**Kick-off memo: wearable leg seat**

Growers, pickers and fitters spend the day half crouched, away from any bench or chair. Two of our distributors want a wearable leg seat. It is worn behind the legs, walks with the wearer and takes the weight on squatting. The wearer's own feet may provide the balance. We plan 20,000 a year.

**Load and duty**
- It holds a sitter of 150 kg, and survives twice that load when someone drops onto it or sits on one side.
- It is used about 100 times a day, 250 days a year, for two years.
- It works ten-hour days with no power nearby, in rain and mud.

**Fit**
- Wearers are 1.50 to 1.95 m tall, with waists up to 1,050 mm. Hip widths vary.
- It straps over ordinary work shoes.
- Each wearer gets two working postures, at least 40 mm apart in seat height.
- The shortest wearer's low seat is at 530 mm or less, the tallest wearer's high seat at 580 mm or more.
- While walking and crouching, each thigh must be free to swing from 15° back to 55° forward, and 15° outward.
- All settings are made by hand, with the fingers clear of closing joints.

**Mass and packing**
- Total mass is 1.6 kg.
- It ships in our stock carton, 700 × 130 × 130 mm. The buyer may finish the assembly with a screwdriver.

**Cost**
- Works cost is to stay under €40, tooling excluded. Tooling has to pay back within two years, so every extra mould needs a reason.

We are a general components maker. We have machining, sheet metal, die casting, plastics and rubber moulding, heading, spring coiling, finishing, sewing and assembly. Outside suppliers cover forgings, extrusions, composites, electronics and catalogue hardware.

**Design reasoning**

**What a sitter does to the knee**

150 kg on two legs is 150 × 9.81 / 2 = 736 N each. The wearer's feet steady the seat, so the line from each foot to its pad stands plumb.

Knee height is about 0.28 of stature. From 1.50 to 1.95 m it changes by 126 mm, so the lower leg needs about 140 mm of adjustment. I put the knee 394 mm above the sole at the shortest setting and 534 mm at the longest. The pad sits 235 mm from the knee.

Bent 75°, the longest leg has its load line 206 mm from the knee: 736 N × 0.206 m = 152 N m. That moment sizes most of the product.

**One leg, two legs or a motor**

A single strapped-on stool leg is simple, but it carries 1,470 N alone, tips sideways and swings between the wearer's legs. Two jointed legs halve the load and follow the stride. A controlled damper or motor could hold any angle, but it needs charging and uses up the money and the mass. I use a free knee that runs onto a hard stop.

A 90° stop would seat the shortest wearer at about 423 mm and raise the moment to 166 N m. With stops at 75° and 60°, the pad's rim stands at about 477 and 524 mm on the shortest leg, and 607 and 657 mm on the longest.

**Where the stop lands**

A locking pin within the 36 mm round of the knee would sit at most 16 mm from the axis and carry at least 152 / 0.016 = 9.5 kN. Instead, two ribs on the back of the thigh beam land on top of the shank tube, whose axis lies 36 mm behind the knee.

- Low seat: the contact centres 46 mm from the pin, so the force is 3.3 kN. The ribs' two flats are backed over about 130 mm² and see 25 MPa.
- High seat: the moment is 131 N m at about 36 mm, so 3.6 kN on about 126 mm², or 29 MPa.

A turret on the tube's top selects the angle. Its two teeth are 15 mm wide. Fore and aft, they pass through the 20 mm groove between the ribs, and the knee bends to 75°. A quarter turn puts them under the ribs for 60°. The turret's lever is a sprung blade inside a hood. It must be pressed in before it will turn, so clothing that brushes it sideways doesn't change the seat. The finger window starts 22 mm below the tube's top, away from the jaw.

**The knee pin**

The pin holds the thigh down against the stop: 3.6 − 0.7 = 2.9 kN. An 8 mm steel pin weighs about the same as a 14 mm aluminium one, but presses on little more than half the width. I choose 6061-T6, 13.9 mm across, cold headed and hard anodised.

It lies in four lugs of the shank, two cheeks of 5.4 mm and two knuckles of 4.4 mm: 2,900 / (19.6 × 13.9) = 11 MPa. Two bought plain bushes, 12 mm long, see 9 MPa. The lugs are moulded whole and then drilled and reamed in line, so no weld line crosses them.

**Nylon or aluminium legs**

An aluminium tube of 42 × 1.5 mm for the shank weighs about 150 g. A moulded nylon tube weighs about 160 g. The aluminium one still needs a separate fork, a joint to it and machined holes. At 20,000 a year and €40, PA6-GF30 wins, because one moulding carries the fork, the guide ribs and the height holes.

Damp PA6-GF30 breaks at about 105 MPa and bears 30 to 50 MPa for long. The thigh beam is a 50 × 36 mm box with 2.8 and 3.1 mm walls. Its section modulus is about 5,100 mm³, so it sees 30 MPa at the knee. I estimate 40 MPa where it opens into the pad's cradle, and have added flanges and keels there.

The shank forms over a long core from below, drafted 0.25°. Slides form its fork and lobes. Left and right legs share every mould except the shoe link's. The left link's own mould only keeps its pockets facing rearward. One link, turned round, could serve both legs, so that mould still needs a better reason.

**A telescope that bends**

A friction clamp would have to hold 700 N on wet nylon. I use a sprung button in five holes, 35 mm apart. At the lowest hole it bears on 10 × 2.9 mm of wall, about 24 MPa.

A collar that closed on the shank's mouth could pinch a finger, which needs 25 mm. So three ribs in the shank's bore stop the inner tube's top first, and 25 mm stay open above the collar on the shortest leg. The shank ends that much higher for it, which costs overlap and adds bending.

On the longest leg the load lies 19° off the tube, so the foot pushes sideways with 240 N. At the outer tube's mouth that makes 240 N × 0.209 m = 50 N m. The 30 mm inner tube has a 2.8 mm wall there and sees 34 MPa, plus 3 MPa along its axis. The overlap is still 66 mm. An acetal bush in the mouth takes the side load of about 1.2 kN.

**Foot and shoe**

A plug screwed into the inner tube takes the load straight to a natural rubber foot, whose toe is cut at 20° to suit the seated lean. The shoe link hangs from a collar that turns freely on the plug. The shoe therefore guides the leg and carries none of the seat load.

**Hip, belt and spacing**

A telescopic cross link ends in a 15 mm ball behind each pad. Hinges would block either the splay or the toe-out. The balls sit between pad and yoke, and a webbing hanger holds the yoke's bar, so the leg's 8 N doesn't hang on the ball. A second sprung button sets the legs 170, 185 or 200 mm apart.

Only webbing is routed: belt, hangers, thigh straps and shoe bands, in stock widths. There are no cables or hoses.

**Bought parts and assembly**

Knee bushes, circlips, balls, washers, rivets, tapping screws, buckles, elastic keepers and hook-and-loop tape are bought.

1. Fit the spring, button and plug to the inner tube, and slide it into the shank.
2. Push in the guide bush and screw it. Add collar and foot.
3. Fit spring, ball and turret, then the bumper.
4. Press the bushes into the beam, screw on the pad with its thigh strap, and join the knee with pin, circlip and caps.
5. Rivet on the shoe harness.
6. Close the yokes over the cross link and thread the belt.

The caps pry off to reach the circlip. Foot, bumper and bush can be replaced.

**Check against the memo**

- 150 kg: the worked stresses stay at or below about 37 MPa, with an estimated peak of 40. To be proof-loaded.
- Twice the load: about 80 MPa against 105, by estimate, also with 150 kg on one leg. To be tested. Three times would be past the limit, and so would 300 kg on one leg: the memo's author must say whether that is meant.
- 50,000 sits: to be tested.
- No power: met. There is no drive.
- Rain and mud: the tubes and thigh beams drain. The pockets in the shank's top, beside its cheeks, in the inner tube's top and round the guide bush are blind and need weep holes, which aren't in the model yet. To be tested.
- Stature: the 140 mm of travel covers the 126 mm needed. Fit to be tried on wearers.
- Waist: met. 786 mm as drawn and most of a 480 mm tail make 1,200 mm, against 1,050.
- Hip widths: three spacings. To be tried on wearers.
- Work shoes: to be tried.
- Two postures: met, 47 mm apart on the shortest leg and 50 on the longest, against 40.
- Seat heights: met, 477 mm (at most 530) and 657 mm (at least 580) at the pad's rim; the dish lies at most 22 mm lower.
- Thigh swing: met, 20° back against 15°, 65° forward against 55° and 21° outward against 15°.
- Hand settings: met for the angle and the height, where 25 mm stay open above the collar. Missed for the width: at its narrowest the sleeve's mouth comes within 20 mm of the right pad's rim, where a finger needs 25. Before release the sleeve must be shortened until 25 mm stay open, which the model doesn't have yet. Missed at the knee: its jaw is open and can pinch a hand put there. Before release the jaw needs a guard that keeps fingers out. The thigh beam sweeps the room behind the knee, so the guard has to give way through 75° of bend and stay out from between the stop's faces; its shape, material and fixing have to be worked out.
- Mass: missed. I estimate 1.8 kg against 1.6. Most of it is the nylon of the shanks and thigh beams, which I keep for the drop load. Before release they must lose 0.2 kg, and whatever the jaw guard adds, where twice the load leaves their walls slack; which walls those are has to be worked out. The model doesn't have these changes yet: it still lacks the jaw guard, and its shanks and thigh beams still have their full weight.
- Carton: a leg with its pad is 676 mm long and 126 mm wide, so two don't lie side by side. Pads and yokes come off, twelve screws in all. To be tried in a carton.
- Cost: not costed. Shared moulds, the hard stop and one-piece nylon legs serve it. The works cost against €40, and the payback of 19 moulds within two years, have to be worked out before release.

One more trade-off: the cross link only spaces the legs. The wearer's thighs and feet keep them from tipping.

design.py (build123d, millimetres) builds the pieces and their assembly, and ends with product, the parts list, where each made piece names the folder of its shop programs. Its other words: bodies: what moves as one, the first standing still; joins: how the copies of a body hold; joints: a tree, each at 0 in the pose drawn; stops: copies that meet at the end of a range; followers: pushed along until they touch; springs: their two ends; order: each copy with the way it comes from, and how far; show: about six seconds of the product at work; stands: false if it is held, hung or bolted down; mounted: what a wall, door or bench holds; along: threaded on before the wire is fixed; bends: pressed aside as the other moves; limbs: a latch, tab or flap that bends as part of its piece; carries: the load of its use; yearly: how many are made in a year; spec: the ratings, loads, sizes and flows of such a product. Part 1 of 3:

FILE: design.py
"""Wearable leg seat two jointed nylon legs on a webbing harness.

x runs to the wearer's left, y rearward, z up. The sizes of a leg are measured from the middle of its knee axis.
"""

from math import acos, atan2, copysign, cos, degrees, hypot, radians, sin, tan

from build123d import *


# ---- Layout
KNEE_HEIGHT = 553
LEG_SPACING = 200
HIP = (67, 255)  # y, z of the cross link's axis
TUBE_Y = 36  # the shank's axis lies behind the knee
SOLE_Z = -394
LOW_SEAT, HIGH_SEAT = 75, 60
HEIGHT_STEPS, HEIGHT_PITCH = 5, 35
WIDTH_STEPS, WIDTH_PITCH = 3, 15
HARNESS_LEAN = 4.5
LINK_LEAN = 22.5
SHOE_TURN, SHOE_DROOP = 45, 8
HIP_RANGE, LINK_RANGE, EYE_RANGE, SHOE_RANGE = [-20, 65], [-30, 133], [-61, 105], [0, 90]  # the free swing of each pivot
HIP_SPLAY, HIP_TWIST = (9, 21), (7, 30)  # of each leg on its ball, inward and outward
LEG_LOAD, KNEE_MOMENT = 736, 152  # N and N m on each leg under 150 kg, on the longest leg at the low seat
LOAD_LEAN = (16, 24)  # least and greatest angle between the tube and the line from foot to pad, which is plumb when seated

# ---- Moulding
DRAFT = 0.5
RIB_DRAFT = 1
CORE_DRAFT = 0.25  # long polished cores
PLAY = 0.3  # on the diameter of running fits
LOOSE = 1.4  # and of the pivots at the shoe, which must rock with the wearer's stride
LEAD_IN = 0.5
WEEP_D = 3  # rain leaves the hollows by these holes
PILOT = 0.8  # hole for a tapping screw, as a part of its diameter
SUNK_SCREW, SUNK_HEAD = (3.5, 8), 6.6  # blunt countersunk screws for plastics, in collar, foot plug and guide bush

# ---- Seat pad: x across, y along it, z out of the seat; the origin is the centre of the round upper end
PAD_AT, PAD_LEAN = (20.5, 234), 35
PAD_W, PAD_FOOT, PAD_CORNER = 126, -109, 54  # as wide as the carton of 130 takes
DISH_R, DISH_DEPTH = 101, 22
PAD_WALL = 2.3
RIM_H, RIM_WALL, RIM_ROUND = 8, 2.3, 3
TOP_SLOT, TOP_SLOT_Y = (32, 8), 51
TAB_SLOT, TAB_SLOT_Y = (21, 6), -98
PAD_RIB, PAD_RIB_Z, PAD_RIBS_Y = 1.8, -29, (-68, -40, -12, 19.5)
PAD_SCREWS = [(x, y) for y in (-40, 5) for x in (-17, 17)]
PAD_SCREW, PAD_BOSS_D = (4.2, 16), 8.6

# ---- Hip: a ball on each end of the cross link, between a seat on the pad and a screwed yoke
HIP_X, HIP_BALL, HIP_PLAY = 24.5, 15, 0.2  # from the pad's middle; there is a seat on either side, so that one pad and yoke serve both legs
HIP_NECK, HIP_CORE = (7, 8.5), (8, 3)  # the neck's diameter and its reach from the ball's centre; the hollow of ball and neck
SOCKET_WALL, SOCKET_MOUTH, SOCKET_ROUND = 2.4, 4, 2  # the mouth lies so far past the ball's centre
YOKE_T, YOKE_EAR, YOKE_PILOT = 5.5, 11, (7.4, 1.5)
YOKE_SCREW, YOKE_SCREW_AT = (3.5, 13), (23, 30.5)
HANGER_BAR, HANGER_BAR_D, HANGER_PLAY = (67, 249), 6, 1.4  # y, z of the yoke's bar

# ---- Thigh beam
BEAM_W, BEAM_D, BEAM_ROUND = 50, 36, 2.5
BEAM_WALL, BEAM_SIDE, BEAM_CORE_Z, BEAM_CORE_ROUND = 2.8, 3.1, 11.5, 2.5
TAB_NOTCH_W, TAB_NOTCH_Z, TAB_NOTCH_ROUND = 17, 113, 4
CHIN_Y, CHIN_SLOPE, CHIN_ROUND = -13, 5, 17
BULGE, BULGE_TOP = (18, 32), 62
STOP_FACE, STOP_REACH = 26, (39, 53.5)  # the flat of the stop ribs, below and behind the knee axis at the low seat
BULGE_GROOVE, BULGE_RIB, BULGE_CHEEK, BULGE_PLATE, BULGE_PLATE_Z = 20, 5, 2.8, 2.5, 30  # the groove clears the selector's teeth by 2.5 a side
WEB_T, WEB_TOP = 2, 58  # webs inside the beam that carry the stop's force to the hub
HUB_CORE, HUB_CORE_D = (12.7, 8), 3.6  # hollows the stop ribs' roots
HUB_R, HUB_POCKET_R, HUB_RIB, HUB_SPOKES = 12, 15.3, 2.6, 8  # one spoke lies in line with the pin's load at the high seat
CRADLE_Z, CRADLE_END, CRADLE_FLOOR, CRADLE_W = -41, 18, 3, 43.6  # on the pad's axes
KEEL_T, KEEL_EDGE, KEEL_ROUND = 2.6, [(26, 70), (31, 152)], 60  # the stop ribs run on up the back as two keels
FLANGE_W, FLANGE_T, FLANGE_Z = 3.1, 9, (126, 156, 186, 222)  # the flanges begin, are widest between the next two heights, and end
SCREW_SLOT = (6.2, 4.7)

# ---- Shank
TUBE_D, TUBE_END = 42, -325
DECK_Z, DECK_FRONT, DECK_DEPTH, DECK_FLOOR, DECK_RIB, DECK_ANVIL = -31, 14, 15.2, 2.3, 2.7, 3.6  # the top of the tube
MOUTH_D = 36.6
GUIDE_RIB, GUIDE_RIB_ENDS, GUIDE_RIB_NOSE = 1.6, (-321, -290, -290), (1, 6)  # the front rib begins at the mouth, and clocks tube and bush
GUIDE_FLAT, GUIDE_ANGLES, CREST_DRAFT = 20, (0, 130, -130), 0.1  # degrees round the bore, from the front
LOBE_R, LOBE_END = 18, (TUBE_Y, -56)
FORK_W, CHEEK_X, LOBE_WALL = 50.6, 31, 3.3
KNUCKLE_X, KNUCKLE_R, KNUCKLE_T = 4.7, 13.5, 4.2  # two more lugs for the pin, inside the thigh's hub
CHEEK_RECESS, CHEEK_RECESS_AT = 1, 30  # the cheek is thinner away from the pin
LEDGE, LEDGE_CORE_Y = [(0, -19.5), (13, -23)], -2.5  # the fork's floor rises to just under the thigh's hub, and is cored beside each cheek
LOBE_POCKET, LOBE_POCKET_ROUND = (13.5, -33.5), 3  # the lobe is hollow behind and below this corner
GUSSET_W, GUSSET_T, GUSSET_ROUND = 41.8, 2.5, 1.2
GUSSET_EDGE = [(7, -114), (17, -202)]
GUSSET_TIP = [(23, -218), (TUBE_Y, -225)]
APRON_Y, APRON_Z = -12.5, -55
APRON_SIDE, APRON_WALL, APRON_BACK = 3.2, 2.5, 22
APRON_WEEPS = [(x, y) for x in (-12, 0, 12) for y in (0, 10)]
APRON_TIE_Y = 3.5  # a wall under the pin, which keeps the cheeks from leaning in
LATTICE_TOP, LATTICE_PITCH, LATTICE_ROWS, LATTICE_RIB, LATTICE_RISE = -149, 18, 3, 1.2, 1.2
BUMPER, BUMPER_Z, BUMPER_ROUND = (16, 16, 28), -128, 1.2
BUMPER_PEG, BUMPER_PEG_PITCH, BUMPER_SEAT = (5, 11), 14, 0.04
BUTTON_BOSS = (28, 24, 2)  # round the top hole: across its foot and its face, and its height
BOSS_CORE = (9.2, 11, 4.5)  # a curved slot hollows it on each side: radii and depth
SPINE = [(4.4, 19.2), (6.6, 23.2), (7.4, 23.2), (15.2, 14.3)]  # from the tube's axis: a rib on each side of the height holes carries the bending past them
SPINE_TOP, SPINE_BRIDGE, SPINE_RAMP = -100, -293, 16  # below the bridge the two are one, and back the mouth
HOOD_R, HOOD_W, HOOD_WALL, HOOD_Z = 28.6, 50, 2, (-73, -36)  # the guard round the selector's lever
HOOD_STAY = (6, 3.5)  # under the middle of the land
HOOD_WINDOW, HOOD_WINDOW_Y = (-68, -53), 16  # the finger works the lever here, well below the knee's jaw

# ---- Knee pin, bushes and caps
KNEE_BORE, KNEE_PIN_D, KNEE_PIN_HEAD, KNEE_PIN_TAIL = 14, 13.9, (17, 2.4), 1.2  # wide, to spread its load in the nylon
PIN_KEY, PIN_CHAMFER = (9, 2, 1.3), 0.3  # two ribs on the left cheek hold the pin's hexagon head, so that only the bushes wear
CLIP_GROOVE, CLIP_SLOT, CLIP_T = 13.4, 1.1, 1  # circlip DIN 471 14 x 1
CLIP_RING, CLIP_LUG, CLIP_HOLE, CLIP_GAP = (2.1, 1.1), 3.5, 1.7, 2  # its ring is widest at the back
BUSH_OD, BUSH_L, BUSH_FLANGE, BUSH_T, BUSH_SINK = 16, 12, 22, 1, 0.7  # flanged plain bush 14 x 16 x 12, in a seat reamed to H7
CAP_H, CAP_WALL, CAP_ROUND = 3.9, 1, 2.8
CAP_SKIRT, CAP_LAND, CAP_BEAD = 2.6, 1, 0.7  # the cap's skirt snaps over a lip of the lobe

# ---- Angle selector, its latch and its detent
SELECTOR_D, SELECTOR_TURN = 41, 90
TOOTH_W, TOOTH_GAP, TOOTH_LEAD_IN = 15, 15, 1.2
TOOTH_CORE, TOOTH_CORE_AT = (2.6, 8), (2.9, 14)  # two slots, which lie across the stop rib
LEVER_WAY, LEVER_R, LEVER_W, LEVER_T, LEVER_DRAFT = 45, 26.2, 10, 2.4, 0.6  # a sprung blade that hangs in the shank's hood
LEVER_GRIP, LEVER_GRIP_PITCH = (1.4, 0.4), 3
LATCH_R, LATCH_PRESS = 24.3, 1.8  # the blade's tip lies in a bay at either end of the hood's land, and passes it only when it is pressed in
POST_D, POST_PROUD, SELECTOR_SCREW = 8, 0.2, (3.5, 13)
SELECTOR_WASHER = (3.7, 11, 0.8)  # ISO 7093 M3.5
BALL_D, BALL_R, BALL_WALL, BALL_RAMP = 8, 8.6, 1.8, 33  # two greased conical seats meet in a ridge, so that the ball drives the selector home from half-way
DETENT_SPRING = dict(wire=0.9, outer=7.6, active_coils=5, free_length=15.5, fitted_length=12.05)

# ---- Telescope
INNER_D, INNER_TOP, INNER_END, INNER_WALL = 30, -117, -348, 2.1
CORE_PILOT_D = 6  # the long core's tip is held in the core of the button's pocket, and leaves this hole
FIN_T, FIN_REACH, FIN_FLARE = 2.6, 16.5, (1.6, 6)
BUTTON_Z, BUTTON_D, BUTTON_TIP, BUTTON_ROUND = -133, 16, 30, 4
BUTTON_W, BUTTON_STEP = 10, 1.3  # oblong, so that its holes take little out of the tube
BUTTON_BACK, BUTTON_SHOULDER, BUTTON_TRAVEL, BUTTON_WALL = 4, 16.2, 13, 2.6  # from the tube's axis
HEIGHT_SPRING, HEIGHT_SPRING_SEAT = dict(wire=0.7, outer=6.6, active_coils=13, free_length=32, fitted_length=27.5), -11.5
SPRING_GRIP = (0.08, 1.6)  # each end coil is pushed into a seat so much tighter and so deep, which keeps the button on the tube
GUIDE_L, GUIDE_DRAFT, GUIDE_WALL, GUIDE_PLAY, GUIDE_FLANGE = 22, 0.6, 1.6, 0.15, (41, 2)
GUIDE_LANDS, GUIDE_LAND, GUIDE_BACK, GUIDE_SLIT = 8, 3, 14, 2
GUIDE_SCREW_Z = -309
OVERRUN = 1  # past the first and the last hole, so that the button finds them
FINGER_ROOM = 25  # stays open between the shank's mouth and the collar

# ---- Collar, foot and shoe link
COLLAR_D, COLLAR_EDGE_D, COLLAR_END = 35.2, 33.4, -372
COLLAR_WALL, COLLAR_RIBS, COLLAR_RIB, COLLAR_PLAY = 2.2, 8, 2, 0.4
COLLAR_SCREW_WAY, SCREW_BOSS_W, PILOT_DRILL = 225, 7, 2.9
PLUG_L, PLUG_WALL, PLUG_FLANGE, PLUG_SCREW_Z, PLUG_BOSS_R = 30, 1.8, 2.8, -337, 8  # the foot plug's spigot in the inner tube
JOURNAL_D, JOURNAL_GROOVE, JOURNAL_BORE, DRAIN_D = 23, (18.2, 4.2), 12, 4  # the collar turns all round on it
COLLAR_LUG_T, COLLAR_LUG_R = 6, 9.5
SPIGOT_D, SPIGOT_L, SPIGOT_WALL, SPIGOT_BARB, SPIGOT_KEY = 20, 12, 3.2, (0.6, 4), (4, 1.5, 6)
FOOT_D, FOOT_ROUND, FOOT_BEVEL = 30, 1.5, (11, 5)
FOOT_TOE, FOOT_ROCKER = -2, 10  # ahead of this the sole is cut to the seated leg's lean
FOOT_WASHER = (6.4, 18, 1.6)  # ISO 7093 M6
TREAD_Y, TREAD = (-10.5, -6, 7), (1.4, 1.2)
LINK_PIVOT, LINK_L, LINK_W, LINK_T, LINK_ROUND = (6, -360), 128, 22, 12, 2.2
LINK_LAP, LAP_GAP, EYE_R, EYE_T = 14, 0.25, 9, 4.5
LINK_POCKETS, LINK_WALL, LAP_ROOT = 3, 2, 2
EYE_BAR, EYE_SLOT, EYE_RAIL = (-22, -14), (8, 23), 3  # the bar that the heel band turns on, from the rivet
EYE_TAB, EYE_TAB_R, EYE_ROUND = (-6, -23), 5.5, 1.2
LINK_WASHER = (5.3, 10, 1)  # ISO 7089 M5
# shoulder rivets: diameter and height of each part
LINK_RIVET = dict(head=(13, 1.6), shoulder=(7, COLLAR_LUG_T + 2 * LAP_GAP), shank=(5, LINK_T / 2 + LINK_WASHER[2]), rolled=(8, 1.2), bore=(3.2, 4))
EYE_RIVET = LINK_RIVET | dict(head=(11, 1.5), shoulder=(7, EYE_T + 2 * LAP_GAP))
RIVET_PLAY = 0.2

# ---- Cross link: x along it, from the middle between the legs
ROD_D, SLEEVE_D, SLEEVE_MOUTH, SLEEVE_ROUND = 18, 25.4, -5, 2.5
SLEEVE_RING_X, SLEEVE_RING, SLEEVE_BEAD = 50, (1.2, 0.4), (5, 0.6)
ROD_TIP, ROD_WALL, ROD_POCKETS = 29, 2.6, 4
NOSE_D, NOSE_L = 21, 13  # the sleeve tapers to this, so far from its ball, and clears the pad's rim
CATCH_X, CATCH_RELEASE, CATCH_TRAVEL = 21, 3.8, 7.1  # a finger presses the button to release, a pin sinks it all the way to fit the sleeve
CATCH_BODY, CATCH_LAND, CATCH_NOSE = (9.6, 0.9, 7.9), (7.6, 11.6), (4.4, 16)  # diameter, and reach from the axis
WIDTH_SPRING = dict(wire=0.5, outer=4.6, active_coils=10, free_length=19, fitted_length=15)

# ---- Harness
WEB, LAYER = 1, 1.1  # thickness of the webbing, and pitch of two layers
FOLD_R, FOLD_ANGLE = 1.5, 55
BELT_W, BELT_RISE, BELT_BACK, BELT_CORNER, BELT_TURN, BELT_SIDE = 38, 252, 224, 30, 113, 88
BELT_LAP, BELT_TAIL = 57, 480  # the tail lets the belt out to a waist of 1200
HANGER_W, HANGER_LAP, HANGER_TAIL = 30, 45, 105
HANGER_EYE = HANGER_BAR_D + 1  # sewn loosely round the yoke's bar
TAPE_W, HOOK_L, LOOP_L = 25, 60, 170  # hook-and-loop tape sets the hanger up to 45 shorter or 35 longer
THIGH_W, THIGH_AT, THIGH_R, THIGH_CORNERS = 30, (-24.8, 146), 78, (43, 16)
THIGH_LAP, THIGH_TAIL = 45, 240
TAB_W, TAB_DROP, TAB_R, TAB_BACK = 15, 24, 5.5, 12
HEEL_W, HEEL_L, HEEL_FLAT = 20, 91, 6
INSTEP_W, INSTEP_SPAN, INSTEP_TOP, INSTEP_SOLE, INSTEP_CORNERS = 15, 84, 45, 48, (12, 20)
INSTEP_LAP, INSTEP_TAIL = 23, 80
# side-release buckles by strap width: width, thickness, length, socket, slot, bar, wall, mouth
BUCKLES = {38: (43.5, 8.5, 63, 41, 4, 4, 1.5, 7.5), 30: (36, 8, 55, 35, 3.8, 3.6, 1.4, 6.5), 15: (20.5, 7, 35, 22.5, 2.8, 2.3, 1.2, 4)}
KEEPER_L, KEEPER_T = 10, 0.8  # elastic loops on the tails' ends


def slope(angle):
    return tan(radians(angle))


# ---- Sizes that follow from those above
FAR = 400  # past every piece
UP = (Align.CENTER, Align.CENTER, Align.MIN)
DOWN = (Align.CENTER, Align.CENTER, Align.MAX)
SIDES = (-1, 1)
KNEE_R = BEAM_D / 2
TUBE_R = TUBE_D / 2
TRAVEL = (HEIGHT_STEPS - 1) * HEIGHT_PITCH
WIDTH_TRAVEL = (WIDTH_STEPS - 1) * WIDTH_PITCH
PAD_PLANE = Plane((0, *PAD_AT), x_dir=(1, 0, 0), z_dir=(0, -cos(radians(PAD_LEAN)), sin(radians(PAD_LEAN))))
PAD_HIP, PAD_BAR = (PAD_PLANE.to_local_coords(Vector(0, *place)) for place in (HIP, HANGER_BAR))
SOCKET_R, SOCKET_BACK = (HIP_BALL + HIP_PLAY) / 2, (HANGER_W + HANGER_PLAY) / 2
STOP_RIB_X = (BULGE_GROOVE + BULGE_RIB) / 2
HIGH_FACE = -Vector(STOP_REACH[0], -STOP_FACE).rotate(Axis.Z, LOW_SEAT - HIGH_SEAT).Y  # the ribs' other flat, below the knee axis at the high seat
KNUCKLE_SLOT = 2 * KNUCKLE_X + KNUCKLE_T + 2 * (KNUCKLE_R - DECK_Z) * slope(DRAFT) + 3 * PLAY
LOBE_L = hypot(*LOBE_END)
LOBE_WAY = Vector(*LOBE_END).normalized()
CLIP_SEAT = (-2 * CHEEK_X - PLAY - CLIP_SLOT, -2 * CHEEK_X - PLAY)  # from under the pin's head
POST_TOP = POST_PROUD - STOP_FACE
BORE_TOP = DECK_Z - DECK_DEPTH - DECK_FLOOR
MOUTH_Z = TUBE_END + GUIDE_FLANGE[1]
COLLAR_TOP = TUBE_END - OVERRUN - FINGER_ROOM
GUIDE_TOP = TUBE_END + GUIDE_L
LEVER_L = DECK_Z - HOOD_Z[0] - 2 * PLAY
SEAT_R = 2 * BALL_R * sin(radians(SELECTOR_TURN / 4)) + PLAY / 2
BALL_DROP = BALL_D / 2 / cos(radians(BALL_RAMP)) - SEAT_R * slope(BALL_RAMP)  # the seated ball's centre below the deck
BALL_LIFT = BALL_D / 2 - BALL_DROP
BUTTON_FLOOR = BUTTON_BACK - BUTTON_TRAVEL - PLAY / 2
SEATED_LEAN = sum(LOAD_LEAN) / 2
CATCH_SEAT = CATCH_BODY[1] - CATCH_TRAVEL - 0.1
CROSS_END = LEG_SPACING / 2 - HIP_X  # the balls' centres
WIDTH_OVERRUN = (CATCH_LAND[0] + PLAY - CATCH_NOSE[0]) / 2
SLEEVE_FLOOR = ROD_TIP + WIDTH_TRAVEL + OVERRUN
LINK_WAY = Vector(0, -sin(radians(LINK_LEAN)), -cos(radians(LINK_LEAN)))
LINK_TOP = Vector(0, *LINK_PIVOT)
LINK_TIP = LINK_TOP + LINK_WAY * LINK_L
LAP_X = COLLAR_LUG_T / 2 + LAP_GAP
EYE_X = LAP_X + LAP_GAP + EYE_T / 2
SWIVEL = LINK_TIP + Vector(0, *EYE_BAR)


# ---- Shared features
def taper_pin(d, length, draft=DRAFT, mode=Mode.ADD):
    """A boss or cored hole along z, d across at z = 0, that narrows by its draft."""
    return Cone(d / 2, d / 2 - length * slope(draft), length, align=UP, mode=mode)


def outline(plane, *corners):
    """A polygon on a plane."""
    with BuildSketch(plane) as sketch:
        with BuildLine():
            Polyline(*corners, close=True)
        make_face()
    return sketch.sketch


def wrapped(plane, *circles):
    """The outline round circles (u, v, radius) that are listed anticlockwise."""
    pairs = list(zip(circles, circles[1:] + circles[:1]))
    normals = [degrees(atan2(b[1] - a[1], b[0] - a[0]) - acos((a[2] - b[2]) / hypot(b[0] - a[0], b[1] - a[1]))) for a, b in pairs]
    with BuildSketch(plane) as sketch:
        with BuildLine():
            for k, (a, b) in enumerate(pairs):
                way = Vector(cos(radians(normals[k])), sin(radians(normals[k])))
                CenterArc(a[:2], a[2], normals[k - 1], (normals[k] - normals[k - 1]) % 360)
                Line(Vector(a[:2]) + way * a[2], Vector(b[:2]) + way * b[2])
        make_face()
    return sketch.sketch


def across(side, x):
    """The plane at x on one side of a leg, looking inward."""
    return Plane((side * x, 0, 0), x_dir=(0, 1, 0), z_dir=(-side, 0, 0))


def from_rear(y, z=0, x=0):
    """The plane at y, looking forward; its own y is up."""
    return Plane((x, y, z), x_dir=(1, 0, 0), z_dir=(0, -1, 0))


def from_front(y, z=0, x=0):
    """The plane at y, looking rearward; its own y is up."""
    return Plane((x, y, z), x_dir=(-1, 0, 0), z_dir=(0, 1, 0))


def chin_z(y):
    """Height of the face on which the straight knee rests."""
    return -KNEE_R / cos(radians(CHIN_SLOPE)) - y * slope(CHIN_SLOPE)


# ---- Seat pad
def dish(depth):
    """All that lies above the surface so far below the seat: a trough with a ball end."""
    r, centre = DISH_R + depth, DISH_R - DISH_DEPTH
    with BuildPart() as room:
        with BuildSketch(Plane.YZ):
            with BuildLine():
                Polyline((0, centre + r), (2 * PAD_FOOT, centre + r), (2 * PAD_FOOT, centre), (r, centre))
                RadiusArc((r, centre), (0, centre + r), -r)
            make_face()
        revolve(axis=Axis((0, 0, centre), (0, 1, 0)))
    return room.part


def pad_outline(inset, z):
    half = PAD_W / 2 - inset
    foot, corner = PAD_FOOT + inset, PAD_CORNER - inset
    with BuildSketch(Plane.XY.offset(z)) as sketch:
        with BuildLine():
            FilletPolyline((-half, 0), (-half, foot), (half, foot), (half, 0), radius=corner)
            ThreePointArc((half, 0), (0, half), (-half, 0))
        make_face()
    return sketch.sketch


def socket_outline(z):
    """Round each of the two seats, seen along the pad's z; they keep clear of its rim."""
    with BuildSketch(Plane.XY.offset(z)) as sketch:
        with Locations([(side * (SOCKET_BACK + HIP_X + SOCKET_MOUTH) / 2, PAD_HIP.Y) for side in SIDES]):
            RectangleRounded(HIP_X + SOCKET_MOUTH - SOCKET_BACK, 2 * (SOCKET_R + SOCKET_WALL), SOCKET_ROUND)
        Circle(PAD_W / 2 - RIM_WALL - SOCKET_ROUND, mode=Mode.INTERSECT)
    return sketch.sketch


def hip_balls(radius):
    with BuildPart() as balls:
        with Locations([(side * HIP_X, PAD_HIP.Y, PAD_HIP.Z) for side in SIDES]):
            Sphere(radius, rotation=(90, 0, 90))
    return balls.part


def yoke_screws(z):
    return [(side * YOKE_SCREW_AT[0], YOKE_SCREW_AT[1], z) for side in SIDES]


def rim_relief():
    """The rim gives way where it crosses the beam's front wall, which stays whole. The relief runs out in two ramps."""
    plan = [(BEAM_W / 2, -KNEE_R - PLAY), (PAD_W / 2, RIM_H - KNEE_R)]
    base = Plane(PAD_PLANE.location.inverse() * Pos(0, 0, TAB_NOTCH_Z))
    with BuildPart() as relief:
        extrude(outline(base, *plan, *[(-x, y) for x, y in plan[::-1]]), amount=4 * RIM_H)
        add(dish(PAD_WALL), mode=Mode.SUBTRACT)
    return relief.part


def make_seat_pad():
    low = -DISH_DEPTH - RIM_H - 1
    rail = BEAM_W / 2 + FLANGE_W + PLAY + PAD_RIB / 2
    floor = CRADLE_Z + CRADLE_FLOOR
    with BuildPart() as pad:
        extrude(pad_outline(-RIM_H * slope(RIB_DRAFT), low), amount=RIM_H - low, taper=RIB_DRAFT)
        add(dish(RIM_H), mode=Mode.INTERSECT)
        add(dish(0), mode=Mode.SUBTRACT)
        seat = [f for f in pad.faces() if f.geom_type in (GeomType.SPHERE, GeomType.CYLINDER) and f.normal_at().Z > 0.5]
        fillet([e for f in seat for e in f.edges() if sum(e in g.edges() for g in seat) == 1], RIM_ROUND)
        with BuildPart(mode=Mode.SUBTRACT):  # hollow from behind, inside the rim
            extrude(pad_outline(RIM_WALL - RIM_H * slope(RIB_DRAFT), low), amount=RIM_H - low, taper=RIB_DRAFT)
            add(dish(PAD_WALL), mode=Mode.SUBTRACT)
        with BuildPart():
            with BuildPart():  # two rails and an end rib locate the pad on the beam; cross ribs carry the wings
                for y in PAD_RIBS_Y:
                    with BuildSketch(Plane.XY.offset(PAD_RIB_Z)):
                        if y == PAD_RIBS_Y[-1]:
                            with Locations((0, y)):
                                Rectangle(PAD_W, PAD_RIB)
                        else:
                            with Locations([(side * (rail + PAD_W / 4), y) for side in SIDES]):
                                Rectangle(PAD_W / 2, PAD_RIB)
                    extrude(amount=-PAD_RIB_Z, taper=-DRAFT)
                with BuildSketch(Plane.XY.offset(PAD_RIB_Z)):
                    with Locations([(side * rail, (PAD_RIBS_Y[0] + PAD_RIBS_Y[-1]) / 2) for side in SIDES]):
                        Rectangle(PAD_RIB, PAD_RIBS_Y[-1] - PAD_RIBS_Y[0] + 2 * PAD_RIB)
                extrude(amount=-PAD_RIB_Z, taper=-DRAFT)
                wing = [(rail + PAD_RIB, PAD_RIB_Z), (PAD_W / 2, 1 - RIM_H), (PAD_W / 2, 0)]
                extrude(outline(Plane.XZ, *wing, *[(-x, z) for x, z in wing[::-1]]), amount=FAR, both=True, mode=Mode.INTERSECT)
                extrude(pad_outline(RIM_WALL - PLAY, low), amount=-low, mode=Mode.INTERSECT)
            with Locations([(x, y, floor) for x, y in PAD_SCREWS]):
                taper_pin(PAD_BOSS_D, -floor - RIM_H, -DRAFT)
            extrude(socket_outline(PAD_HIP.Z), amount=-PAD_HIP.Z, taper=-DRAFT)  # two hollow posts carry the hip's seats
            with BuildSketch(Plane.XY.offset(PAD_HIP.Z)):
                with Locations([(side * (HIP_X - SOCKET_WALL / 2), PAD_HIP.Y) for side in SIDES]):
                    RectangleRounded(2 * SOCKET_MOUTH - SOCKET_WALL, HIP_BALL - 2 * LEAD_IN, 1)
            extrude(amount=1 - PAD_HIP.Z, taper=DRAFT, mode=Mode.SUBTRACT)
            with Locations(yoke_screws(PAD_HIP.Z - YOKE_PILOT[1])):
                taper_pin(YOKE_PILOT[0], -PAD_HIP.Z, -DRAFT)
            add(hip_balls(SOCKET_R), mode=Mode.SUBTRACT)
            extrude(pad_outline(RIM_WALL - PLAY, CRADLE_Z), amount=-CRADLE_Z, mode=Mode.INTERSECT)
            add(dish(PAD_WALL - PLAY), mode=Mode.SUBTRACT)
        with Locations([(x, y, floor) for x, y in PAD_SCREWS]):
            taper_pin(PILOT * PAD_SCREW[0] + 0.1, PAD_SCREW[1] - CRADLE_FLOOR + 1, mode=Mode.SUBTRACT)
        with Locations(yoke_screws(PAD_HIP.Z - YOKE_T)):
            taper_pin(PILOT * YOKE_SCREW[0] + 0.2, YOKE_SCREW[1] + 1, mode=Mode.SUBTRACT)
        add(rim_relief(), mode=Mode.SUBTRACT)
        extrude(pad_slots(), amount=low, taper=RIB_DRAFT, mode=Mode.SUBTRACT)
    return pad.part


def pad_slots():
    with BuildSketch() as slots:
        with Locations((0, TOP_SLOT_Y)):
            SlotOverall(*TOP_SLOT)
        with Locations((0, TAB_SLOT_Y)):
            SlotOverall(*TAB_SLOT)
    return slots.sketch


def make_hip_yoke():
    """On the pad's axes. It closes the seats over the cross link's ball, and its bar carries the hanger, so that the leg doesn't hang on the ball."""
    x, y = YOKE_SCREW_AT
    with BuildPart() as yoke:
        with BuildSketch(Plane.XY.offset(PAD_BAR.Z)):
            add(socket_outline(0))
            with Locations([(side * x, (y + PAD_BAR.Y) / 2) for side in SIDES]):
                SlotCenterToCenter(PAD_BAR.Y - y, YOKE_EAR - PLAY, rotation=90)
        extrude(amount=SOCKET_R, both=True, taper=RIB_DRAFT)
        with BuildPart(mode=Mode.INTERSECT):  # flat ears, and a dome under each seat
            add(hip_balls(SOCKET_R + SOCKET_WALL - PLAY))
            with Locations((0, 0, PAD_HIP.Z)):
                Box(PAD_W, PAD_W, YOKE_T, align=DOWN)
                Box(PAD_W, PAD_W, HIP_BALL, align=UP, mode=Mode.SUBTRACT)
        with Locations(PAD_BAR):
            Cylinder(HANGER_BAR_D / 2, 2 * SOCKET_BACK + SOCKET_WALL, rotation=(0, 90, 0))
        add(hip_balls(SOCKET_R), mode=Mode.SUBTRACT)
        with Locations(yoke_screws(PAD_HIP.Z - YOKE_PILOT[1])):  # the pad's bosses locate it
            taper_pin(YOKE_PILOT[0] + PLAY, YOKE_T, -RIB_DRAFT, mode=Mode.SUBTRACT)
        with Locations(yoke_screws(PAD_HIP.Z - YOKE_T)):
            taper_pin(YOKE_SCREW[0] + PLAY, YOKE_T, -DRAFT, mode=Mode.SUBTRACT)
    return yoke.part


# ---- Thigh beam
def on_pad(along, out):
    """y, z in the leg of a point on the pad's middle plane."""
    point = PAD_PLANE.from_local_coords((0, along, out))
    return point.Y, point.Z


def beam_room():
    """The hollow of the beam and of the cradle under the pad, open to the top."""
    with BuildPart() as room:
        with BuildSketch(Plane.XY.offset(BEAM_CORE_Z)):
            RectangleRounded(BEAM_W - 2 * BEAM_SIDE, BEAM_D - 2 * BEAM_WALL, BEAM_CORE_ROUND)
        extrude(amount=HIP[1] - BEAM_CORE_Z, taper=-CORE_DRAFT)
        with BuildSketch(PAD_PLANE.offset(CRADLE_Z + CRADLE_FLOOR)):
            Rectangle(CRADLE_W, PAD_W)
        extrude(amount=-CRADLE_Z, taper=-RIB_DRAFT)
    return room.part


def knuckle_room():
    """The slot through the hub's middle, behind the front wall and open to the rear. The beam drains through it."""
    front, top = BEAM_WALL - KNEE_R + LEAD_IN, BEAM_CORE_Z + LEAD_IN
    side = [(front, top), (front, -KNEE_R / 2), (CHIN_Y, chin_z(CHIN_Y) + BEAM_WALL), (CHIN_Y, -BEAM_D), (BEAM_D, -BEAM_D), (BEAM_D, top + 2 * PLAY)]
    with BuildPart() as room:
        with BuildSketch(from_front(front)):
            Rectangle(KNUCKLE_SLOT, 2 * BEAM_D)
        extrude(amount=BEAM_W, taper=-DRAFT)
        extrude(outline(Plane.YZ, *side), amount=KNUCKLE_SLOT, both=True, mode=Mode.INTERSECT)
    return room.part


def stop_ribs():
    """Two ribs on the beam's back. Each has a flat for either seat, and runs on as a keel under the cradle."""
    heel, toe = (Vector(y, -STOP_FACE).rotate(Axis.Z, LOW_SEAT) for y in STOP_REACH)
    root = Vector(DECK_FRONT / 2, -HIGH_FACE).rotate(Axis.Z, HIGH_SEAT)
    tip = on_pad(CRADLE_END - KEEL_T, CRADLE_Z + 1)

    def plan(x, wide):
        """So wide at the toe, and drafted."""
        ends = [(wide / 2 + (toe.X - y) * slope(DRAFT), y) for y in (0, tip[0])]
        return outline(Plane.XY.offset(toe.Y), *[(x + way * half, y) for way in SIDES for half, y in ends[::way]])

    with BuildPart() as ribs:
        for side in SIDES:
            extrude(plan(side * STOP_RIB_X, BULGE_RIB), amount=FAR, dir=(0, 0, -1))
            thinning = [(BULGE_GROOVE / 2 - 1, toe.Y), (BULGE_GROOVE / 2 + BULGE_RIB + LEAD_IN, toe.Y), (BULGE_GROOVE / 2 + KEEL_T - LEAD_IN, toe.Y + KEEL_ROUND), (BULGE_GROOVE / 2 - 1, toe.Y + KEEL_ROUND)]
            with BuildPart():
                extrude(outline(from_rear(toe.X), *[(side * x, z) for x, z in thinning[::side]]), amount=toe.X, taper=-DRAFT)
                extrude(plan(side * STOP_RIB_X, BULGE_RIB), amount=KEEL_ROUND, mode=Mode.INTERSECT)
            extrude(plan(side * (BULGE_GROOVE + KEEL_T) / 2, KEEL_T), amount=FAR)
        with BuildSketch(from_rear(toe.X, BULGE_PLATE_Z)):  # plates tie the ribs to the bulge's cheeks
            Rectangle(BEAM_W - BULGE_CHEEK, BULGE_PLATE)
            Rectangle(2 * STOP_RIB_X, BULGE_PLATE, mode=Mode.SUBTRACT)
        extrude(amount=toe.X, taper=-DRAFT)
        with BuildSketch(Plane.YZ) as side:
            Polygon(root, heel, toe, *KEEL_EDGE, tip, (root.X, tip[1]), align=None)
            fillet(side.vertices().filter_by_position(Axis.Y, toe.Y + 1, tip[1] - 1), KEEL_ROUND)
        extrude(amount=BEAM_W, both=True, mode=Mode.INTERSECT)
    return ribs.part


def beam_flanges():
    """Along the cradle's edges, under the pad. They take over the pull of the front wall where the box opens."""
    widths = list(zip((BEAM_W / 2 - LEAD_IN, *[BEAM_W / 2 + FLANGE_W] * 2, BEAM_W / 2 - 2 * LEAD_IN), FLANGE_Z))
    top = on_pad(CRADLE_END, -DISH_DEPTH - FLANGE_T)
    front = BEAM_ROUND - KNEE_R
    with BuildPart() as flanges:
        extrude(outline(from_rear(0), *widths, *[(-x, z) for x, z in widths[::-1]]), amount=top[0], both=True, taper=DRAFT)
        side = [(front, FLANGE_Z[0]), (0, FLANGE_Z[0]), (0, top[1] - top[0] / slope(PAD_LEAN)), top, (front, top[1])]
        extrude(outline(Plane.YZ, *side), amount=BEAM_W, both=True, mode=Mode.INTERSECT)
    return flanges.part


def make_thigh_beam(reamed=True):
    bulge = Vector(*BULGE)
    flank = Vector(bulge.Y, -bulge.X).normalized() * KNEE_R
    to_top = Vector(KNEE_R, BULGE_TOP) - bulge
    crown = bulge + to_top.normalized().rotate(Axis.Z, -degrees(atan2((to_top.length**2 - KNEE_R**2) ** 0.5, KNEE_R))) * KNEE_R
    chin = Vector(0, -KNEE_R).rotate(Axis.Z, -CHIN_SLOPE)
    chin_top = chin_z(CHIN_Y) + (CHIN_ROUND**2 - (CHIN_ROUND - KNEE_R - CHIN_Y) ** 2) ** 0.5
    end = on_pad(CRADLE_END, CRADLE_Z)
    kink = end[1] - (end[0] - KNEE_R) / slope(PAD_LEAN)
    rear = bulge.X + KNEE_R + 1
    with BuildPart() as beam:
        with BuildSketch(Plane.YZ) as profile:
            with BuildLine():
                Polyline(crown, (KNEE_R, BULGE_TOP), (KNEE_R, kink), on_pad(2 * CRADLE_END, CRADLE_Z), (-KNEE_R, HIP[1]), (-KNEE_R, chin_top))
                RadiusArc((-KNEE_R, chin_top), (CHIN_Y, chin_z(CHIN_Y)), -CHIN_ROUND)
                Line((CHIN_Y, chin_z(CHIN_Y)), chin)
                RadiusArc(chin, flank, -KNEE_R)
                Line(flank, bulge + flank)
                RadiusArc(bulge + flank, crown, -KNEE_R)
            make_face()
            fillet([v for v in profile.vertices() if abs(v.X - KNEE_R) < 1e-6], KNEE_R)
        extrude(amount=BEAM_W / 2 + 0.1, both=True)
        fillet([e for f in beam.faces().filter_by(Axis.X) for e in f.edges()], BEAM_ROUND)
        half, lean = BEAM_W / 2, PAD_W * slope(DRAFT)
        plan = [(half - lean, -PAD_W), (half, 0), (half - lean, PAD_W)]
        extrude(outline(Plane.XY, *plan, *[(-x, y) for x, y in plan[::-1]]), amount=FAR, both=True, mode=Mode.INTERSECT)
        with BuildSketch(from_rear(rear, flank.Y)):  # the bulge is two cheeks, with the stop ribs between them
            Rectangle(BEAM_W - 2 * BULGE_CHEEK, BULGE_TOP + KNEE_R / 2 - flank.Y, align=(Align.CENTER, Align.MIN))
        extrude(amount=rear - KNEE_R, taper=DRAFT, mode=Mode.SUBTRACT)
        add(stop_ribs())
        add(beam_flanges())
        add(PAD_PLANE * dish(PAD_WALL), mode=Mode.SUBTRACT)
        with Locations(PAD_PLANE * Pos(0, CRADLE_END + PAD_W / 2, 0)):
            Box(PAD_W, PAD_W, PAD_W, mode=Mode.SUBTRACT)
        with BuildSketch(from_front(-KNEE_R, TAB_NOTCH_Z)):  # room for the thigh strap's tab
            RectangleRounded(TAB_NOTCH_W, BEAM_D, TAB_NOTCH_ROUND, align=(Align.CENTER, Align.MIN))
        extrude(amount=BEAM_WALL, mode=Mode.SUBTRACT)
        with BuildPart(mode=Mode.SUBTRACT):
            add(beam_room())
            with BuildPart(mode=Mode.SUBTRACT):  # the top of the hub, parted over the knuckles
                Cylinder(KNEE_R, BEAM_W, rotation=(0, 90, 0))
                with BuildSketch(Plane.XY.offset(BEAM_CORE_Z - 1)):
                    Rectangle(KNUCKLE_SLOT + 2 * LEAD_IN, 2 * BEAM_D)
                extrude(amount=KNEE_R, taper=-DRAFT, mode=Mode.SUBTRACT)
            with BuildSketch(Plane.XY.offset(WEB_TOP)):
                with Locations([(side * STOP_RIB_X, 0) for side in SIDES]):
                    Rectangle(WEB_T, BEAM_D)
            extrude(amount=-WEB_TOP, taper=-DRAFT, mode=Mode.SUBTRACT)
        add(knuckle_room(), mode=Mode.SUBTRACT)
        with Locations([from_rear(KNEE_R, BEAM_CORE_Z + WEEP_D, side * (STOP_RIB_X + (BULGE_RIB + WEEP_D) / 2 + LEAD_IN)) for side in SIDES]):
            taper_pin(WEEP_D, BEAM_WALL + 1, RIB_DRAFT, mode=Mode.SUBTRACT)
        for x, along in PAD_SCREWS:
            y, z = on_pad(along, CRADLE_Z + CRADLE_FLOOR / 2)
            with BuildSketch(from_rear(y + PAD_BOSS_D, z, x)):
                SlotOverall(*SCREW_SLOT, rotation=90)
            extrude(amount=2 * PAD_BOSS_D, taper=DRAFT, mode=Mode.SUBTRACT)
        for side in SIDES:  # the hub: seats for the bushes, and pockets that the cheeks hide
            with BuildSketch(across(side, half)):
                Circle(HUB_POCKET_R)
                Circle(HUB_R, mode=Mode.SUBTRACT)
                with PolarLocations(KNEE_R / 2, HUB_SPOKES, start_angle=side * (90 - HIGH_SEAT)):
                    Rectangle(KNEE_R, HUB_RIB, mode=Mode.SUBTRACT)
            extrude(amount=half - KNUCKLE_SLOT / 2 - HUB_RIB, taper=DRAFT, mode=Mode.SUBTRACT)
            with Locations(across(side, half)):
                with Locations((HUB_CORE[0], -side * HUB_CORE[1])):
                    taper_pin(HUB_CORE_D, half - KNUCKLE_SLOT / 2 - HUB_RIB, mode=Mode.SUBTRACT)
                Cylinder(BUSH_FLANGE / 2 + PLAY, BUSH_SINK, align=UP, mode=Mode.SUBTRACT)
                Cone(BUSH_OD / 2 + LEAD_IN + BUSH_SINK, BUSH_OD / 2 - LEAD_IN, BUSH_SINK + 2 * LEAD_IN, align=UP, mode=Mode.SUBTRACT)
                taper_pin(BUSH_OD - 2 * PLAY, half - KNUCKLE_SLOT / 2 - HUB_RIB, mode=Mode.SUBTRACT)
        if reamed:
            Cylinder(BUSH_OD / 2, 2 * BEAM_W, rotation=(0, 90, 0), mode=Mode.SUBTRACT)
    return beam.part


# ---- Shank
def bore_r(z):
    return MOUTH_D / 2 - (z - MOUTH_Z) * slope(CORE_DRAFT)


def guide_rib_w(z):
    return GUIDE_RIB + 2 * (z - TUBE_END) * slope(CORE_DRAFT)


def guide_rib(end):
    """A tapering rib on a narrow flat of the bore, at the front of the tube. Its lower end is pointed. Higher up it steps inward, and stops the inner tube's top."""
    tip, long = GUIDE_RIB_NOSE
    widths = [(tip, end), (guide_rib_w(end + long), end + long), (guide_rib_w(0), 0)]
    step = INNER_TOP + OVERRUN
    crest = [(-(INNER_D + PLAY) / 2 + (z - INNER_TOP) * slope(CREST_DRAFT), z) for z in (end + long, step)]
    crest += [(BUTTON_WALL - INNER_D / 2 + (z - step) * slope(CREST_DRAFT), z) for z in (step, 0)]
    with BuildPart() as rib:
        extrude(outline(Plane.YZ, (LEAD_IN - bore_r(end), end), *crest, (-TUBE_R, 0), (-TUBE_R, end)), amount=TUBE_R, both=True)
        extrude(outline(Plane.XZ, *[(side * wide / 2, z) for side in SIDES for wide, z in widths[::side]]), amount=TUBE_D, both=True, mode=Mode.INTERSECT)
        flat = [(-bore_r(z) * cos(radians(GUIDE_FLAT / 2)), z) for z in (GUIDE_TOP + long, 0)]
        extrude(outline(Plane.YZ, *flat, (-TUBE_R, 0), (-TUBE_R, flat[0][1])), amount=TUBE_R / 2, both=True)
    return rib.part


def shank_bore():
    with BuildPart() as bore:
        with Locations((0, TUBE_Y, MOUTH_Z)):
            taper_pin(MOUTH_D, BORE_TOP - MOUTH_Z, CORE_DRAFT)
            Cone(MOUTH_D / 2 + LEAD_IN, MOUTH_D / 2 - LEAD_IN, 2 * LEAD_IN, align=UP)
    return bore.part


def oblong(*profile):
    """A solid as long as the lobe, along y, with that rim: (radius, z) from bottom to top."""
    with BuildPart() as solid:
        extrude(outline(Plane.XZ, *profile, *[(-r, z) for r, z in profile[::-1]]), amount=-LOBE_L)
        end = revolve(outline(Plane.XZ, (0, profile[0][1]), *profile, (0, profile[-1][1])), Axis.Z, 180, mode=Mode.PRIVATE)
        with Locations(Rot(0, 0, 180), Pos(0, LOBE_L)):
            add(end)
    return solid.part


def cap_place(side):
    return Location(Plane((side * CHEEK_X, 0, 0), x_dir=(0, side * LOBE_WAY.Y, -side * LOBE_WAY.X), z_dir=(side, 0, 0)))


def above_deck():
    """Side view of the room in which the thigh swings."""
    rest = APRON_Y + APRON_WALL
    line = [(-BEAM_D, chin_z(-BEAM_D)), (rest, chin_z(rest)), *LEDGE, (DECK_FRONT, DECK_Z), (2 * TUBE_Y, DECK_Z)]
    return outline(Plane.YZ, *line, (2 * TUBE_Y, BEAM_D), (-BEAM_D, BEAM_D))


def knuckle_walls():
    """The knuckles run down through the apron, and back to the tube."""
    with BuildPart() as walls:
        with BuildSketch(Plane.XY.offset(KNUCKLE_R)):
            with GridLocations(2 * KNUCKLE_X, 0, 2, 1):
                Rectangle(KNUCKLE_T, 2 * TUBE_Y)
        extrude(amount=APRON_Z - KNUCKLE_R, taper=-DRAFT)
    return walls.part


def knuckles():
    with BuildPart() as lugs:
        extrude(wrapped(Plane.YZ, (0, 0, KNUCKLE_R), (APRON_Y + 2 * PLAY + 1, chin_z(APRON_Y), 1), (DECK_FRONT - 1, DECK_Z - 1, 1)), amount=TUBE_R, both=True)
        add(knuckle_walls(), mode=Mode.INTERSECT)
    return lugs.part


def fork():
    """The room between the cheeks, round the knuckles."""
    with BuildPart() as room:
        extrude(above_deck(), amount=CHEEK_X, both=True)
        with BuildSketch(Plane.XY.offset(DECK_Z)):
            Rectangle(FORK_W, FAR)
        extrude(amount=2 * BEAM_D, taper=-DRAFT, mode=Mode.INTERSECT)
        add(knuckles(), mode=Mode.SUBTRACT)
    return room.part


def gusset_outline():
    top = (APRON_Y, chin_z(APRON_Y) + 0.1)
    with BuildSketch(Plane.YZ) as gusset:
        with BuildLine():
            ThreePointArc(top, *GUSSET_EDGE)
            ThreePointArc(GUSSET_EDGE[-1], *GUSSET_TIP)
            Polyline(GUSSET_TIP[-1], (TUBE_Y, top[1]), top)
        make_face()
    return gusset.sketch


def apron_pocket():
    """The hollow between the front wall and the tube, open to the top."""
    floor, top = APRON_Z + APRON_WALL, chin_z(APRON_Y)
    lean = (GUSSET_EDGE[0][0] - APRON_Y) / (top - GUSSET_EDGE[0][1]) + slope(2 * RIB_DRAFT)
    front, back = APRON_Y + APRON_WALL, APRON_BACK
    with BuildPart() as pocket:
        extrude(outline(Plane.YZ, (front, top), (front + lean * (top - floor), floor), (back - 1, floor), (back, top)), amount=TUBE_R, both=True)
        with BuildSketch(Plane.XY.offset(top)):
            Rectangle(GUSSET_W - 2 * APRON_SIDE, 2 * TUBE_Y)
        extrude(amount=floor - top, taper=DRAFT, mode=Mode.INTERSECT)
        with Locations((0, TUBE_Y, floor)):
            taper_pin(TUBE_D + PLAY, top - floor, mode=Mode.SUBTRACT)
        with BuildSketch(Plane.XY.offset(top)):  # the tie
            with Locations((0, APRON_TIE_Y)):
                Rectangle(TUBE_D, APRON_WALL)
        extrude(amount=floor - top, taper=-DRAFT, mode=Mode.SUBTRACT)
        add(knuckle_walls(), mode=Mode.SUBTRACT)
    return pocket.part


def ledge_pockets(side):
    """Between the apron's side and the cheek, open to the top. The ribs between them carry the pin's pull across."""
    top, back = chin_z(APRON_Y), LOBE_POCKET[0] - APRON_WALL
    outer = FORK_W / 2 + (top - DECK_Z) * slope(DRAFT)
    with BuildPart() as pockets:
        with BuildSketch(Plane.XY.offset(top)):
            with Locations((side * (outer + GUSSET_W / 2) / 2, back)):
                Rectangle(outer - GUSSET_W / 2 - PLAY, back - LEDGE_CORE_Y, align=(Align.CENTER, Align.MAX))
            with Locations((0, APRON_TIE_Y)):
                Rectangle(2 * CHEEK_X, APRON_WALL, mode=Mode.SUBTRACT)
        extrude(amount=LOBE_END[1] - top, taper=DRAFT)
        extrude(wrapped(Plane.YZ, (0, 0, LOBE_R - LOBE_WALL), (*LOBE_END, LOBE_R - LOBE_WALL)), amount=CHEEK_X, both=True, mode=Mode.INTERSECT)
    return pockets.part


def lobe_pocket(side):
    """Under each cap. It begins below the cheek's root and has round corners, as the pin's pull passes it."""
    with BuildPart() as pocket:
        with BuildSketch(Plane.YZ.offset(side * CHEEK_X)) as mouth:
            SlotCenterPoint(Vector(*LOBE_END) / 2, LOBE_END, 2 * (LOBE_R - LOBE_WALL))
            with Locations(LOBE_POCKET):
                Rectangle(FAR, FAR, align=(Align.MIN, Align.MAX), mode=Mode.INTERSECT)
            fillet(mouth.vertices().sort_by(Axis.Y)[-3:], LOBE_POCKET_ROUND)
        extrude(amount=CHEEK_X - TUBE_R / 2, dir=(-side, 0, 0), taper=DRAFT)
    return pocket.part


def spine():
    """On the tube's axis: two ribs that rise out of its back above the top hole, and the bridge between them at the mouth."""
    low, crest = SPINE[-1][1], SPINE[1][1]
    with BuildPart() as ribs:
        for side in SIDES:
            extrude(outline(Plane.XY.offset(MOUTH_Z), *[(side * x, y) for x, y in SPINE]), amount=SPINE_TOP - MOUTH_Z, dir=(0, 0, 1))
        extrude(outline(Plane.YZ, (SPINE[0][1], MOUTH_Z), (crest, MOUTH_Z), (crest, SPINE_BRIDGE - SPINE_RAMP / 2), (SPINE[0][1], SPINE_BRIDGE)), amount=SPINE[1][0], both=True)
        extrude(outline(Plane.YZ, (low, SPINE_TOP + SPINE_RAMP), (TUBE_D, SPINE_TOP + SPINE_RAMP), (TUBE_D, SPINE_TOP - SPINE_RAMP), (crest, SPINE_TOP - SPINE_RAMP)), amount=TUBE_R, both=True, mode=Mode.SUBTRACT)
    return ribs.part


def lever_sweep(beside, z):
    """On the tube's axis: the sector in which the selector's lever swings, and so much more beside its middle line at each end."""
    apex = Vector(0, -beside / sin(radians(SELECTOR_TURN / 2)))
    return outline(Plane.XY.offset(z), apex, *[apex + Vector(2 * TUBE_D, 0).rotate(Axis.Z, LEVER_WAY + turn) for turn in (0, SELECTOR_TURN)])

def lever_room():
    """On the tube's axis: the inside of the hood, open at both ends. Its end walls stop the lever, and its land locks it against them."""
    low, high = HOOD_Z
    half = (LEVER_W + PLAY) / 2 - (DECK_Z - high) * slope(LEVER_DRAFT)
    with BuildPart() as room:
        with BuildSketch(Plane.XY.offset(high)):
            Circle(HOOD_R - HOOD_WALL)
            Circle(TUBE_R + PLAY / 2, mode=Mode.SUBTRACT)
            add(lever_sweep(half, 0), mode=Mode.INTERSECT)
        extrude(amount=low - high, taper=DRAFT)
        with BuildSketch(Plane.XY.offset(HOOD_WINDOW[0])):
            Circle(HOOD_R)
            Circle(LATCH_R, mode=Mode.SUBTRACT)
            add(lever_sweep((high - low) * slope(DRAFT) - half - PLAY / 2, 0), mode=Mode.INTERSECT)
        extrude(amount=low - HOOD_WINDOW[0], taper=-DRAFT, mode=Mode.SUBTRACT)
    return room.part


def hood():
    """On the tube's axis. It keeps stems and clothes off the lever, and the finger away from the knee's jaw."""
    with BuildPart() as guard:
        with BuildSketch(from_front(2 * HOOD_WALL, sum(HOOD_Z) / 2)):
            Rectangle(HOOD_W, HOOD_Z[1] - HOOD_Z[0])
        extrude(amount=HOOD_R, taper=DRAFT)
        with BuildSketch(from_front(TUBE_R - 1, HOOD_Z[0])):
            RectangleRounded(HOOD_STAY[0], 2 * HOOD_STAY[1], 1)
        extrude(amount=HOOD_R - TUBE_R + 1, taper=RIB_DRAFT)
        Cylinder(HOOD_R, FAR, mode=Mode.INTERSECT)
    return guard.part


def hood_window():
    with BuildPart() as window:
        with BuildSketch(from_front(HOOD_WINDOW_Y, sum(HOOD_WINDOW) / 2)):
            RectangleRounded(HOOD_W - 2 * LEAD_IN, HOOD_WINDOW[1] - HOOD_WINDOW[0] - PLAY, HOOD_WALL)
        extrude(amount=HOOD_R - HOOD_WINDOW_Y, taper=-DRAFT)
        Cylinder(LEVER_R - LEAD_IN, FAR, mode=Mode.SUBTRACT)
    return window.part


def guide_screw_place():
    """On the tube's axis: the head of the guide bush's screw, z pointing out."""
    return Location(from_front(SPINE[1][1], GUIDE_SCREW_Z))


def countersink(pilot, depth):
    """For a sunk screw whose head lies flush with z = 0."""
    with BuildPart() as hole:
        revolve(outline(Plane.XZ, (0, 1), (SUNK_HEAD / 2, 1), (SUNK_HEAD / 2, 0), (pilot / 2, (pilot - SUNK_HEAD) / 2), (pilot / 2, -depth), (0, -depth)), Axis.Z)
    return hole.part


def make_shank(drilled=True):
    """Cheeks and knuckles are moulded whole and drilled in line, so that no weld line crosses them."""
    channel = GUSSET_W - 2 * GUSSET_T
    front, axis = APRON_Y - 1, Pos(0, TUBE_Y, 0)
    with BuildPart() as shank:
        extrude(gusset_outline(), amount=TUBE_R, both=True)
        lean = (TUBE_Y - front) * slope(DRAFT)
        plan = [(GUSSET_W / 2 - lean, front), (GUSSET_W / 2, TUBE_Y)]
        extrude(outline(Plane.XY, *plan, *[(-x, y) for x, y in plan[::-1]]), amount=FAR, both=True, mode=Mode.INTERSECT)
        fillet(shank.edges().filter_by(lambda e: e.geom_type != GeomType.LINE), GUSSET_ROUND)
        extrude(wrapped(Plane.YZ, (0, 0, LOBE_R), (*LOBE_END, LOBE_R)), amount=CHEEK_X - CAP_SKIRT - 0.1, both=True)
        lip = LOBE_R - CAP_WALL - 0.1
        with Locations([cap_place(side) for side in SIDES]):  # a rebate and a lip for each cap
            add(oblong((LOBE_R, -CAP_SKIRT - 0.1), (lip - CAP_BEAD, -CAP_SKIRT), (lip - CAP_BEAD, -CAP_LAND - PLAY), (lip, -CAP_LAND), (lip, -LEAD_IN), (lip - LEAD_IN, 0)))
        with BuildSketch(from_front(front, APRON_Z)):  # the open channel between the gussets
            Rectangle(channel, -TUBE_END, align=(Align.CENTER, Align.MAX))
        extrude(amount=TUBE_Y - front, taper=DRAFT, mode=Mode.SUBTRACT)
        with BuildPart():  # crossed ribs tie the gussets to the tube
            extrude(gusset_outline(), amount=channel / 2, both=True)
            with Locations((0, TUBE_Y, 0)):
                Cylinder(TUBE_R + LATTICE_RISE, -TUBE_END, align=DOWN)
            reach = LATTICE_PITCH / 4
            with BuildSketch(from_front(0, LATTICE_TOP + reach)):
                Rectangle(channel, LATTICE_ROWS * LATTICE_PITCH + 2 * reach, align=(Align.CENTER, Align.MAX))
            extrude(amount=TUBE_Y - GUSSET_T, taper=-DRAFT, mode=Mode.INTERSECT)
            cell = LATTICE_PITCH / 2**0.5 - LATTICE_RIB
            with BuildSketch(from_front(GUSSET_EDGE[0][0], LATTICE_TOP)):
                with Locations([(i * LATTICE_PITCH / 2, -j * LATTICE_PITCH / 2) for i in range(-2, 3) for j in range(-1, 2 * LATTICE_ROWS + 2) if (i + j) % 2]):
                    Rectangle(cell, cell, rotation=45)
            extrude(amount=TUBE_Y, taper=DRAFT, mode=Mode.SUBTRACT)
        with Locations((0, TUBE_Y, MOUTH_Z)):
            Cylinder(TUBE_R, DECK_Z - MOUTH_Z, align=UP)
        add([axis * spine(), axis * hood()])
        with Locations([from_rear(TUBE_Y - TUBE_R + 1, BUMPER_Z + side * BUMPER_PEG_PITCH / 2) for side in SIDES]):
            taper_pin(BUMPER_PEG[0], BUMPER_PEG[1] + 1)
        chamfer(shank.edges(Select.LAST).filter_by(GeomType.CIRCLE).group_by(Axis.Y)[0], LEAD_IN)
        with BuildPart():  # the boss round the top hole
            foot, face, high = BUTTON_BOSS
            with Locations(from_rear(TUBE_Y + TUBE_R + high, BUTTON_Z)):
                Cone(face / 2, foot / 2, TUBE_R / 4 + high, align=UP)
        add(fork(), mode=Mode.SUBTRACT)
        add(knuckles())
        add([apron_pocket(), *[ledge_pockets(side) for side in SIDES]], mode=Mode.SUBTRACT)
        with Locations([(x, y, APRON_Z - LEAD_IN) for x, y in APRON_WEEPS]):
            taper_pin(WEEP_D, APRON_WALL + 1, -RIB_DRAFT, mode=Mode.SUBTRACT)
        with BuildSketch(Plane.XY.offset(DECK_Z).shift_origin((0, TUBE_Y, DECK_Z))) as pockets:  # in the deck
            Circle(TUBE_R - DECK_RIB)
            Rectangle(DECK_RIB, TUBE_D, mode=Mode.SUBTRACT)
            with GridLocations(2 * STOP_RIB_X, 0, 2, 1):  # under the stop ribs
                Rectangle(DECK_ANVIL, TUBE_D, mode=Mode.SUBTRACT)
            Circle(POST_D / 2 + PLAY, mode=Mode.SUBTRACT)
            with Locations((0, -BALL_R)):
                Circle((BALL_D + PLAY) / 2 + BALL_WALL, mode=Mode.SUBTRACT)
            fillet([v for v in pockets.vertices() if abs(v.X) > STOP_RIB_X and abs(v.Y) > 1], 1.5 * LEAD_IN)
        extrude(amount=-DECK_DEPTH, taper=DRAFT, mode=Mode.SUBTRACT)
        with Locations((0, TUBE_Y, DECK_Z)):
            taper_pin(POST_D, POST_TOP - DECK_Z)
            with Locations(Pos(0, 0, POST_TOP - DECK_Z) * Rot(180, 0, 0)):
                taper_pin(PILOT * SELECTOR_SCREW[0] + 0.1, -STOP_FACE - DECK_Z + DECK_DEPTH, mode=Mode.SUBTRACT)
            with Locations(Pos(0, -BALL_R, 0) * Rot(180, 0, 0)):
                taper_pin(BALL_D + PLAY, DECK_DEPTH, mode=Mode.SUBTRACT)
        with BuildPart(mode=Mode.SUBTRACT):  # pockets in the lobes, under the caps
            add([lobe_pocket(side) for side in SIDES])
            with BuildSketch():
                with Locations((0, TUBE_Y)):
                    Circle((TUBE_D + PLAY) / 2)
                with Locations((0, APRON_BACK + APRON_SIDE)):
                    Rectangle(TUBE_D + PLAY, 2 * TUBE_D, align=(Align.CENTER, Align.MAX))
                add(axis * lever_sweep(LEVER_W / 2 + HOOD_WALL, 0))
            extrude(amount=TUBE_END, mode=Mode.SUBTRACT)
        add([axis * lever_room(), axis * hood_window()], mode=Mode.SUBTRACT)
        with BuildSketch(Plane.YZ.offset(CHEEK_X)):
            with GridLocations(0, KNEE_PIN_HEAD[0] + PLAY + PIN_KEY[1], 1, 2):
                SlotOverall(*PIN_KEY[:2])
        extrude(amount=PIN_KEY[2], taper=RIB_DRAFT)
        for side in SIDES:
            if drilled:
                with Locations(across(side, CHEEK_X)):
                    Cylinder(KNEE_BORE / 2, CHEEK_X, align=UP, mode=Mode.SUBTRACT)
                    Cone(KNEE_BORE / 2 + PIN_CHAMFER, KNEE_BORE / 2 - PIN_CHAMFER, 2 * PIN_CHAMFER, align=UP, mode=Mode.SUBTRACT)
            with BuildSketch(Plane.YZ.offset(side * CHEEK_X)):
                SlotCenterPoint(LOBE_WAY * (CHEEK_RECESS_AT + LOBE_L) / 2, LOBE_END, 2 * (LOBE_R - LOBE_WALL + PLAY))
            extrude(amount=CHEEK_RECESS, dir=(-side, 0, 0), mode=Mode.SUBTRACT)
        with BuildPart(mode=Mode.SUBTRACT):  # the bore, with three guide ribs for the inner tube
            add(shank_bore())
            for angle, end in zip(GUIDE_ANGLES, GUIDE_RIB_ENDS):
                with Locations(axis * Rot(0, 0, angle)):
                    add(guide_rib(end), mode=Mode.SUBTRACT)
        with BuildSketch(from_front(TUBE_Y + TUBE_R / 2, BUTTON_Z)):  # the height holes
            with Locations([(0, -k * HEIGHT_PITCH) for k in range(HEIGHT_STEPS)]):
                SlotOverall(BUTTON_D + PLAY, BUTTON_W + PLAY, rotation=90)
        extrude(amount=TUBE_R, taper=-DRAFT, mode=Mode.SUBTRACT)
        with Locations(from_rear(TUBE_Y + SPINE[1][1], BUTTON_Z)):  # the boss is dished for the finger
            Cone(BUTTON_D / 2 + LEAD_IN + PLAY, BUTTON_W / 2, BUTTON_BOSS[2] + 2 * LEAD_IN, align=UP, mode=Mode.SUBTRACT)
        with BuildSketch(from_rear(TUBE_Y + SPINE[1][1], BUTTON_Z)):
            Circle(BOSS_CORE[1])
            Circle(BOSS_CORE[0], mode=Mode.SUBTRACT)
            Rectangle(2 * SPINE[2][0] + 1, TUBE_D, mode=Mode.SUBTRACT)
        extrude(amount=BOSS_CORE[2], taper=RIB_DRAFT, mode=Mode.SUBTRACT)
        add(axis * guide_screw_place() * countersink(PILOT_DRILL, SUNK_SCREW[1]), mode=Mode.SUBTRACT)
    return shank.part
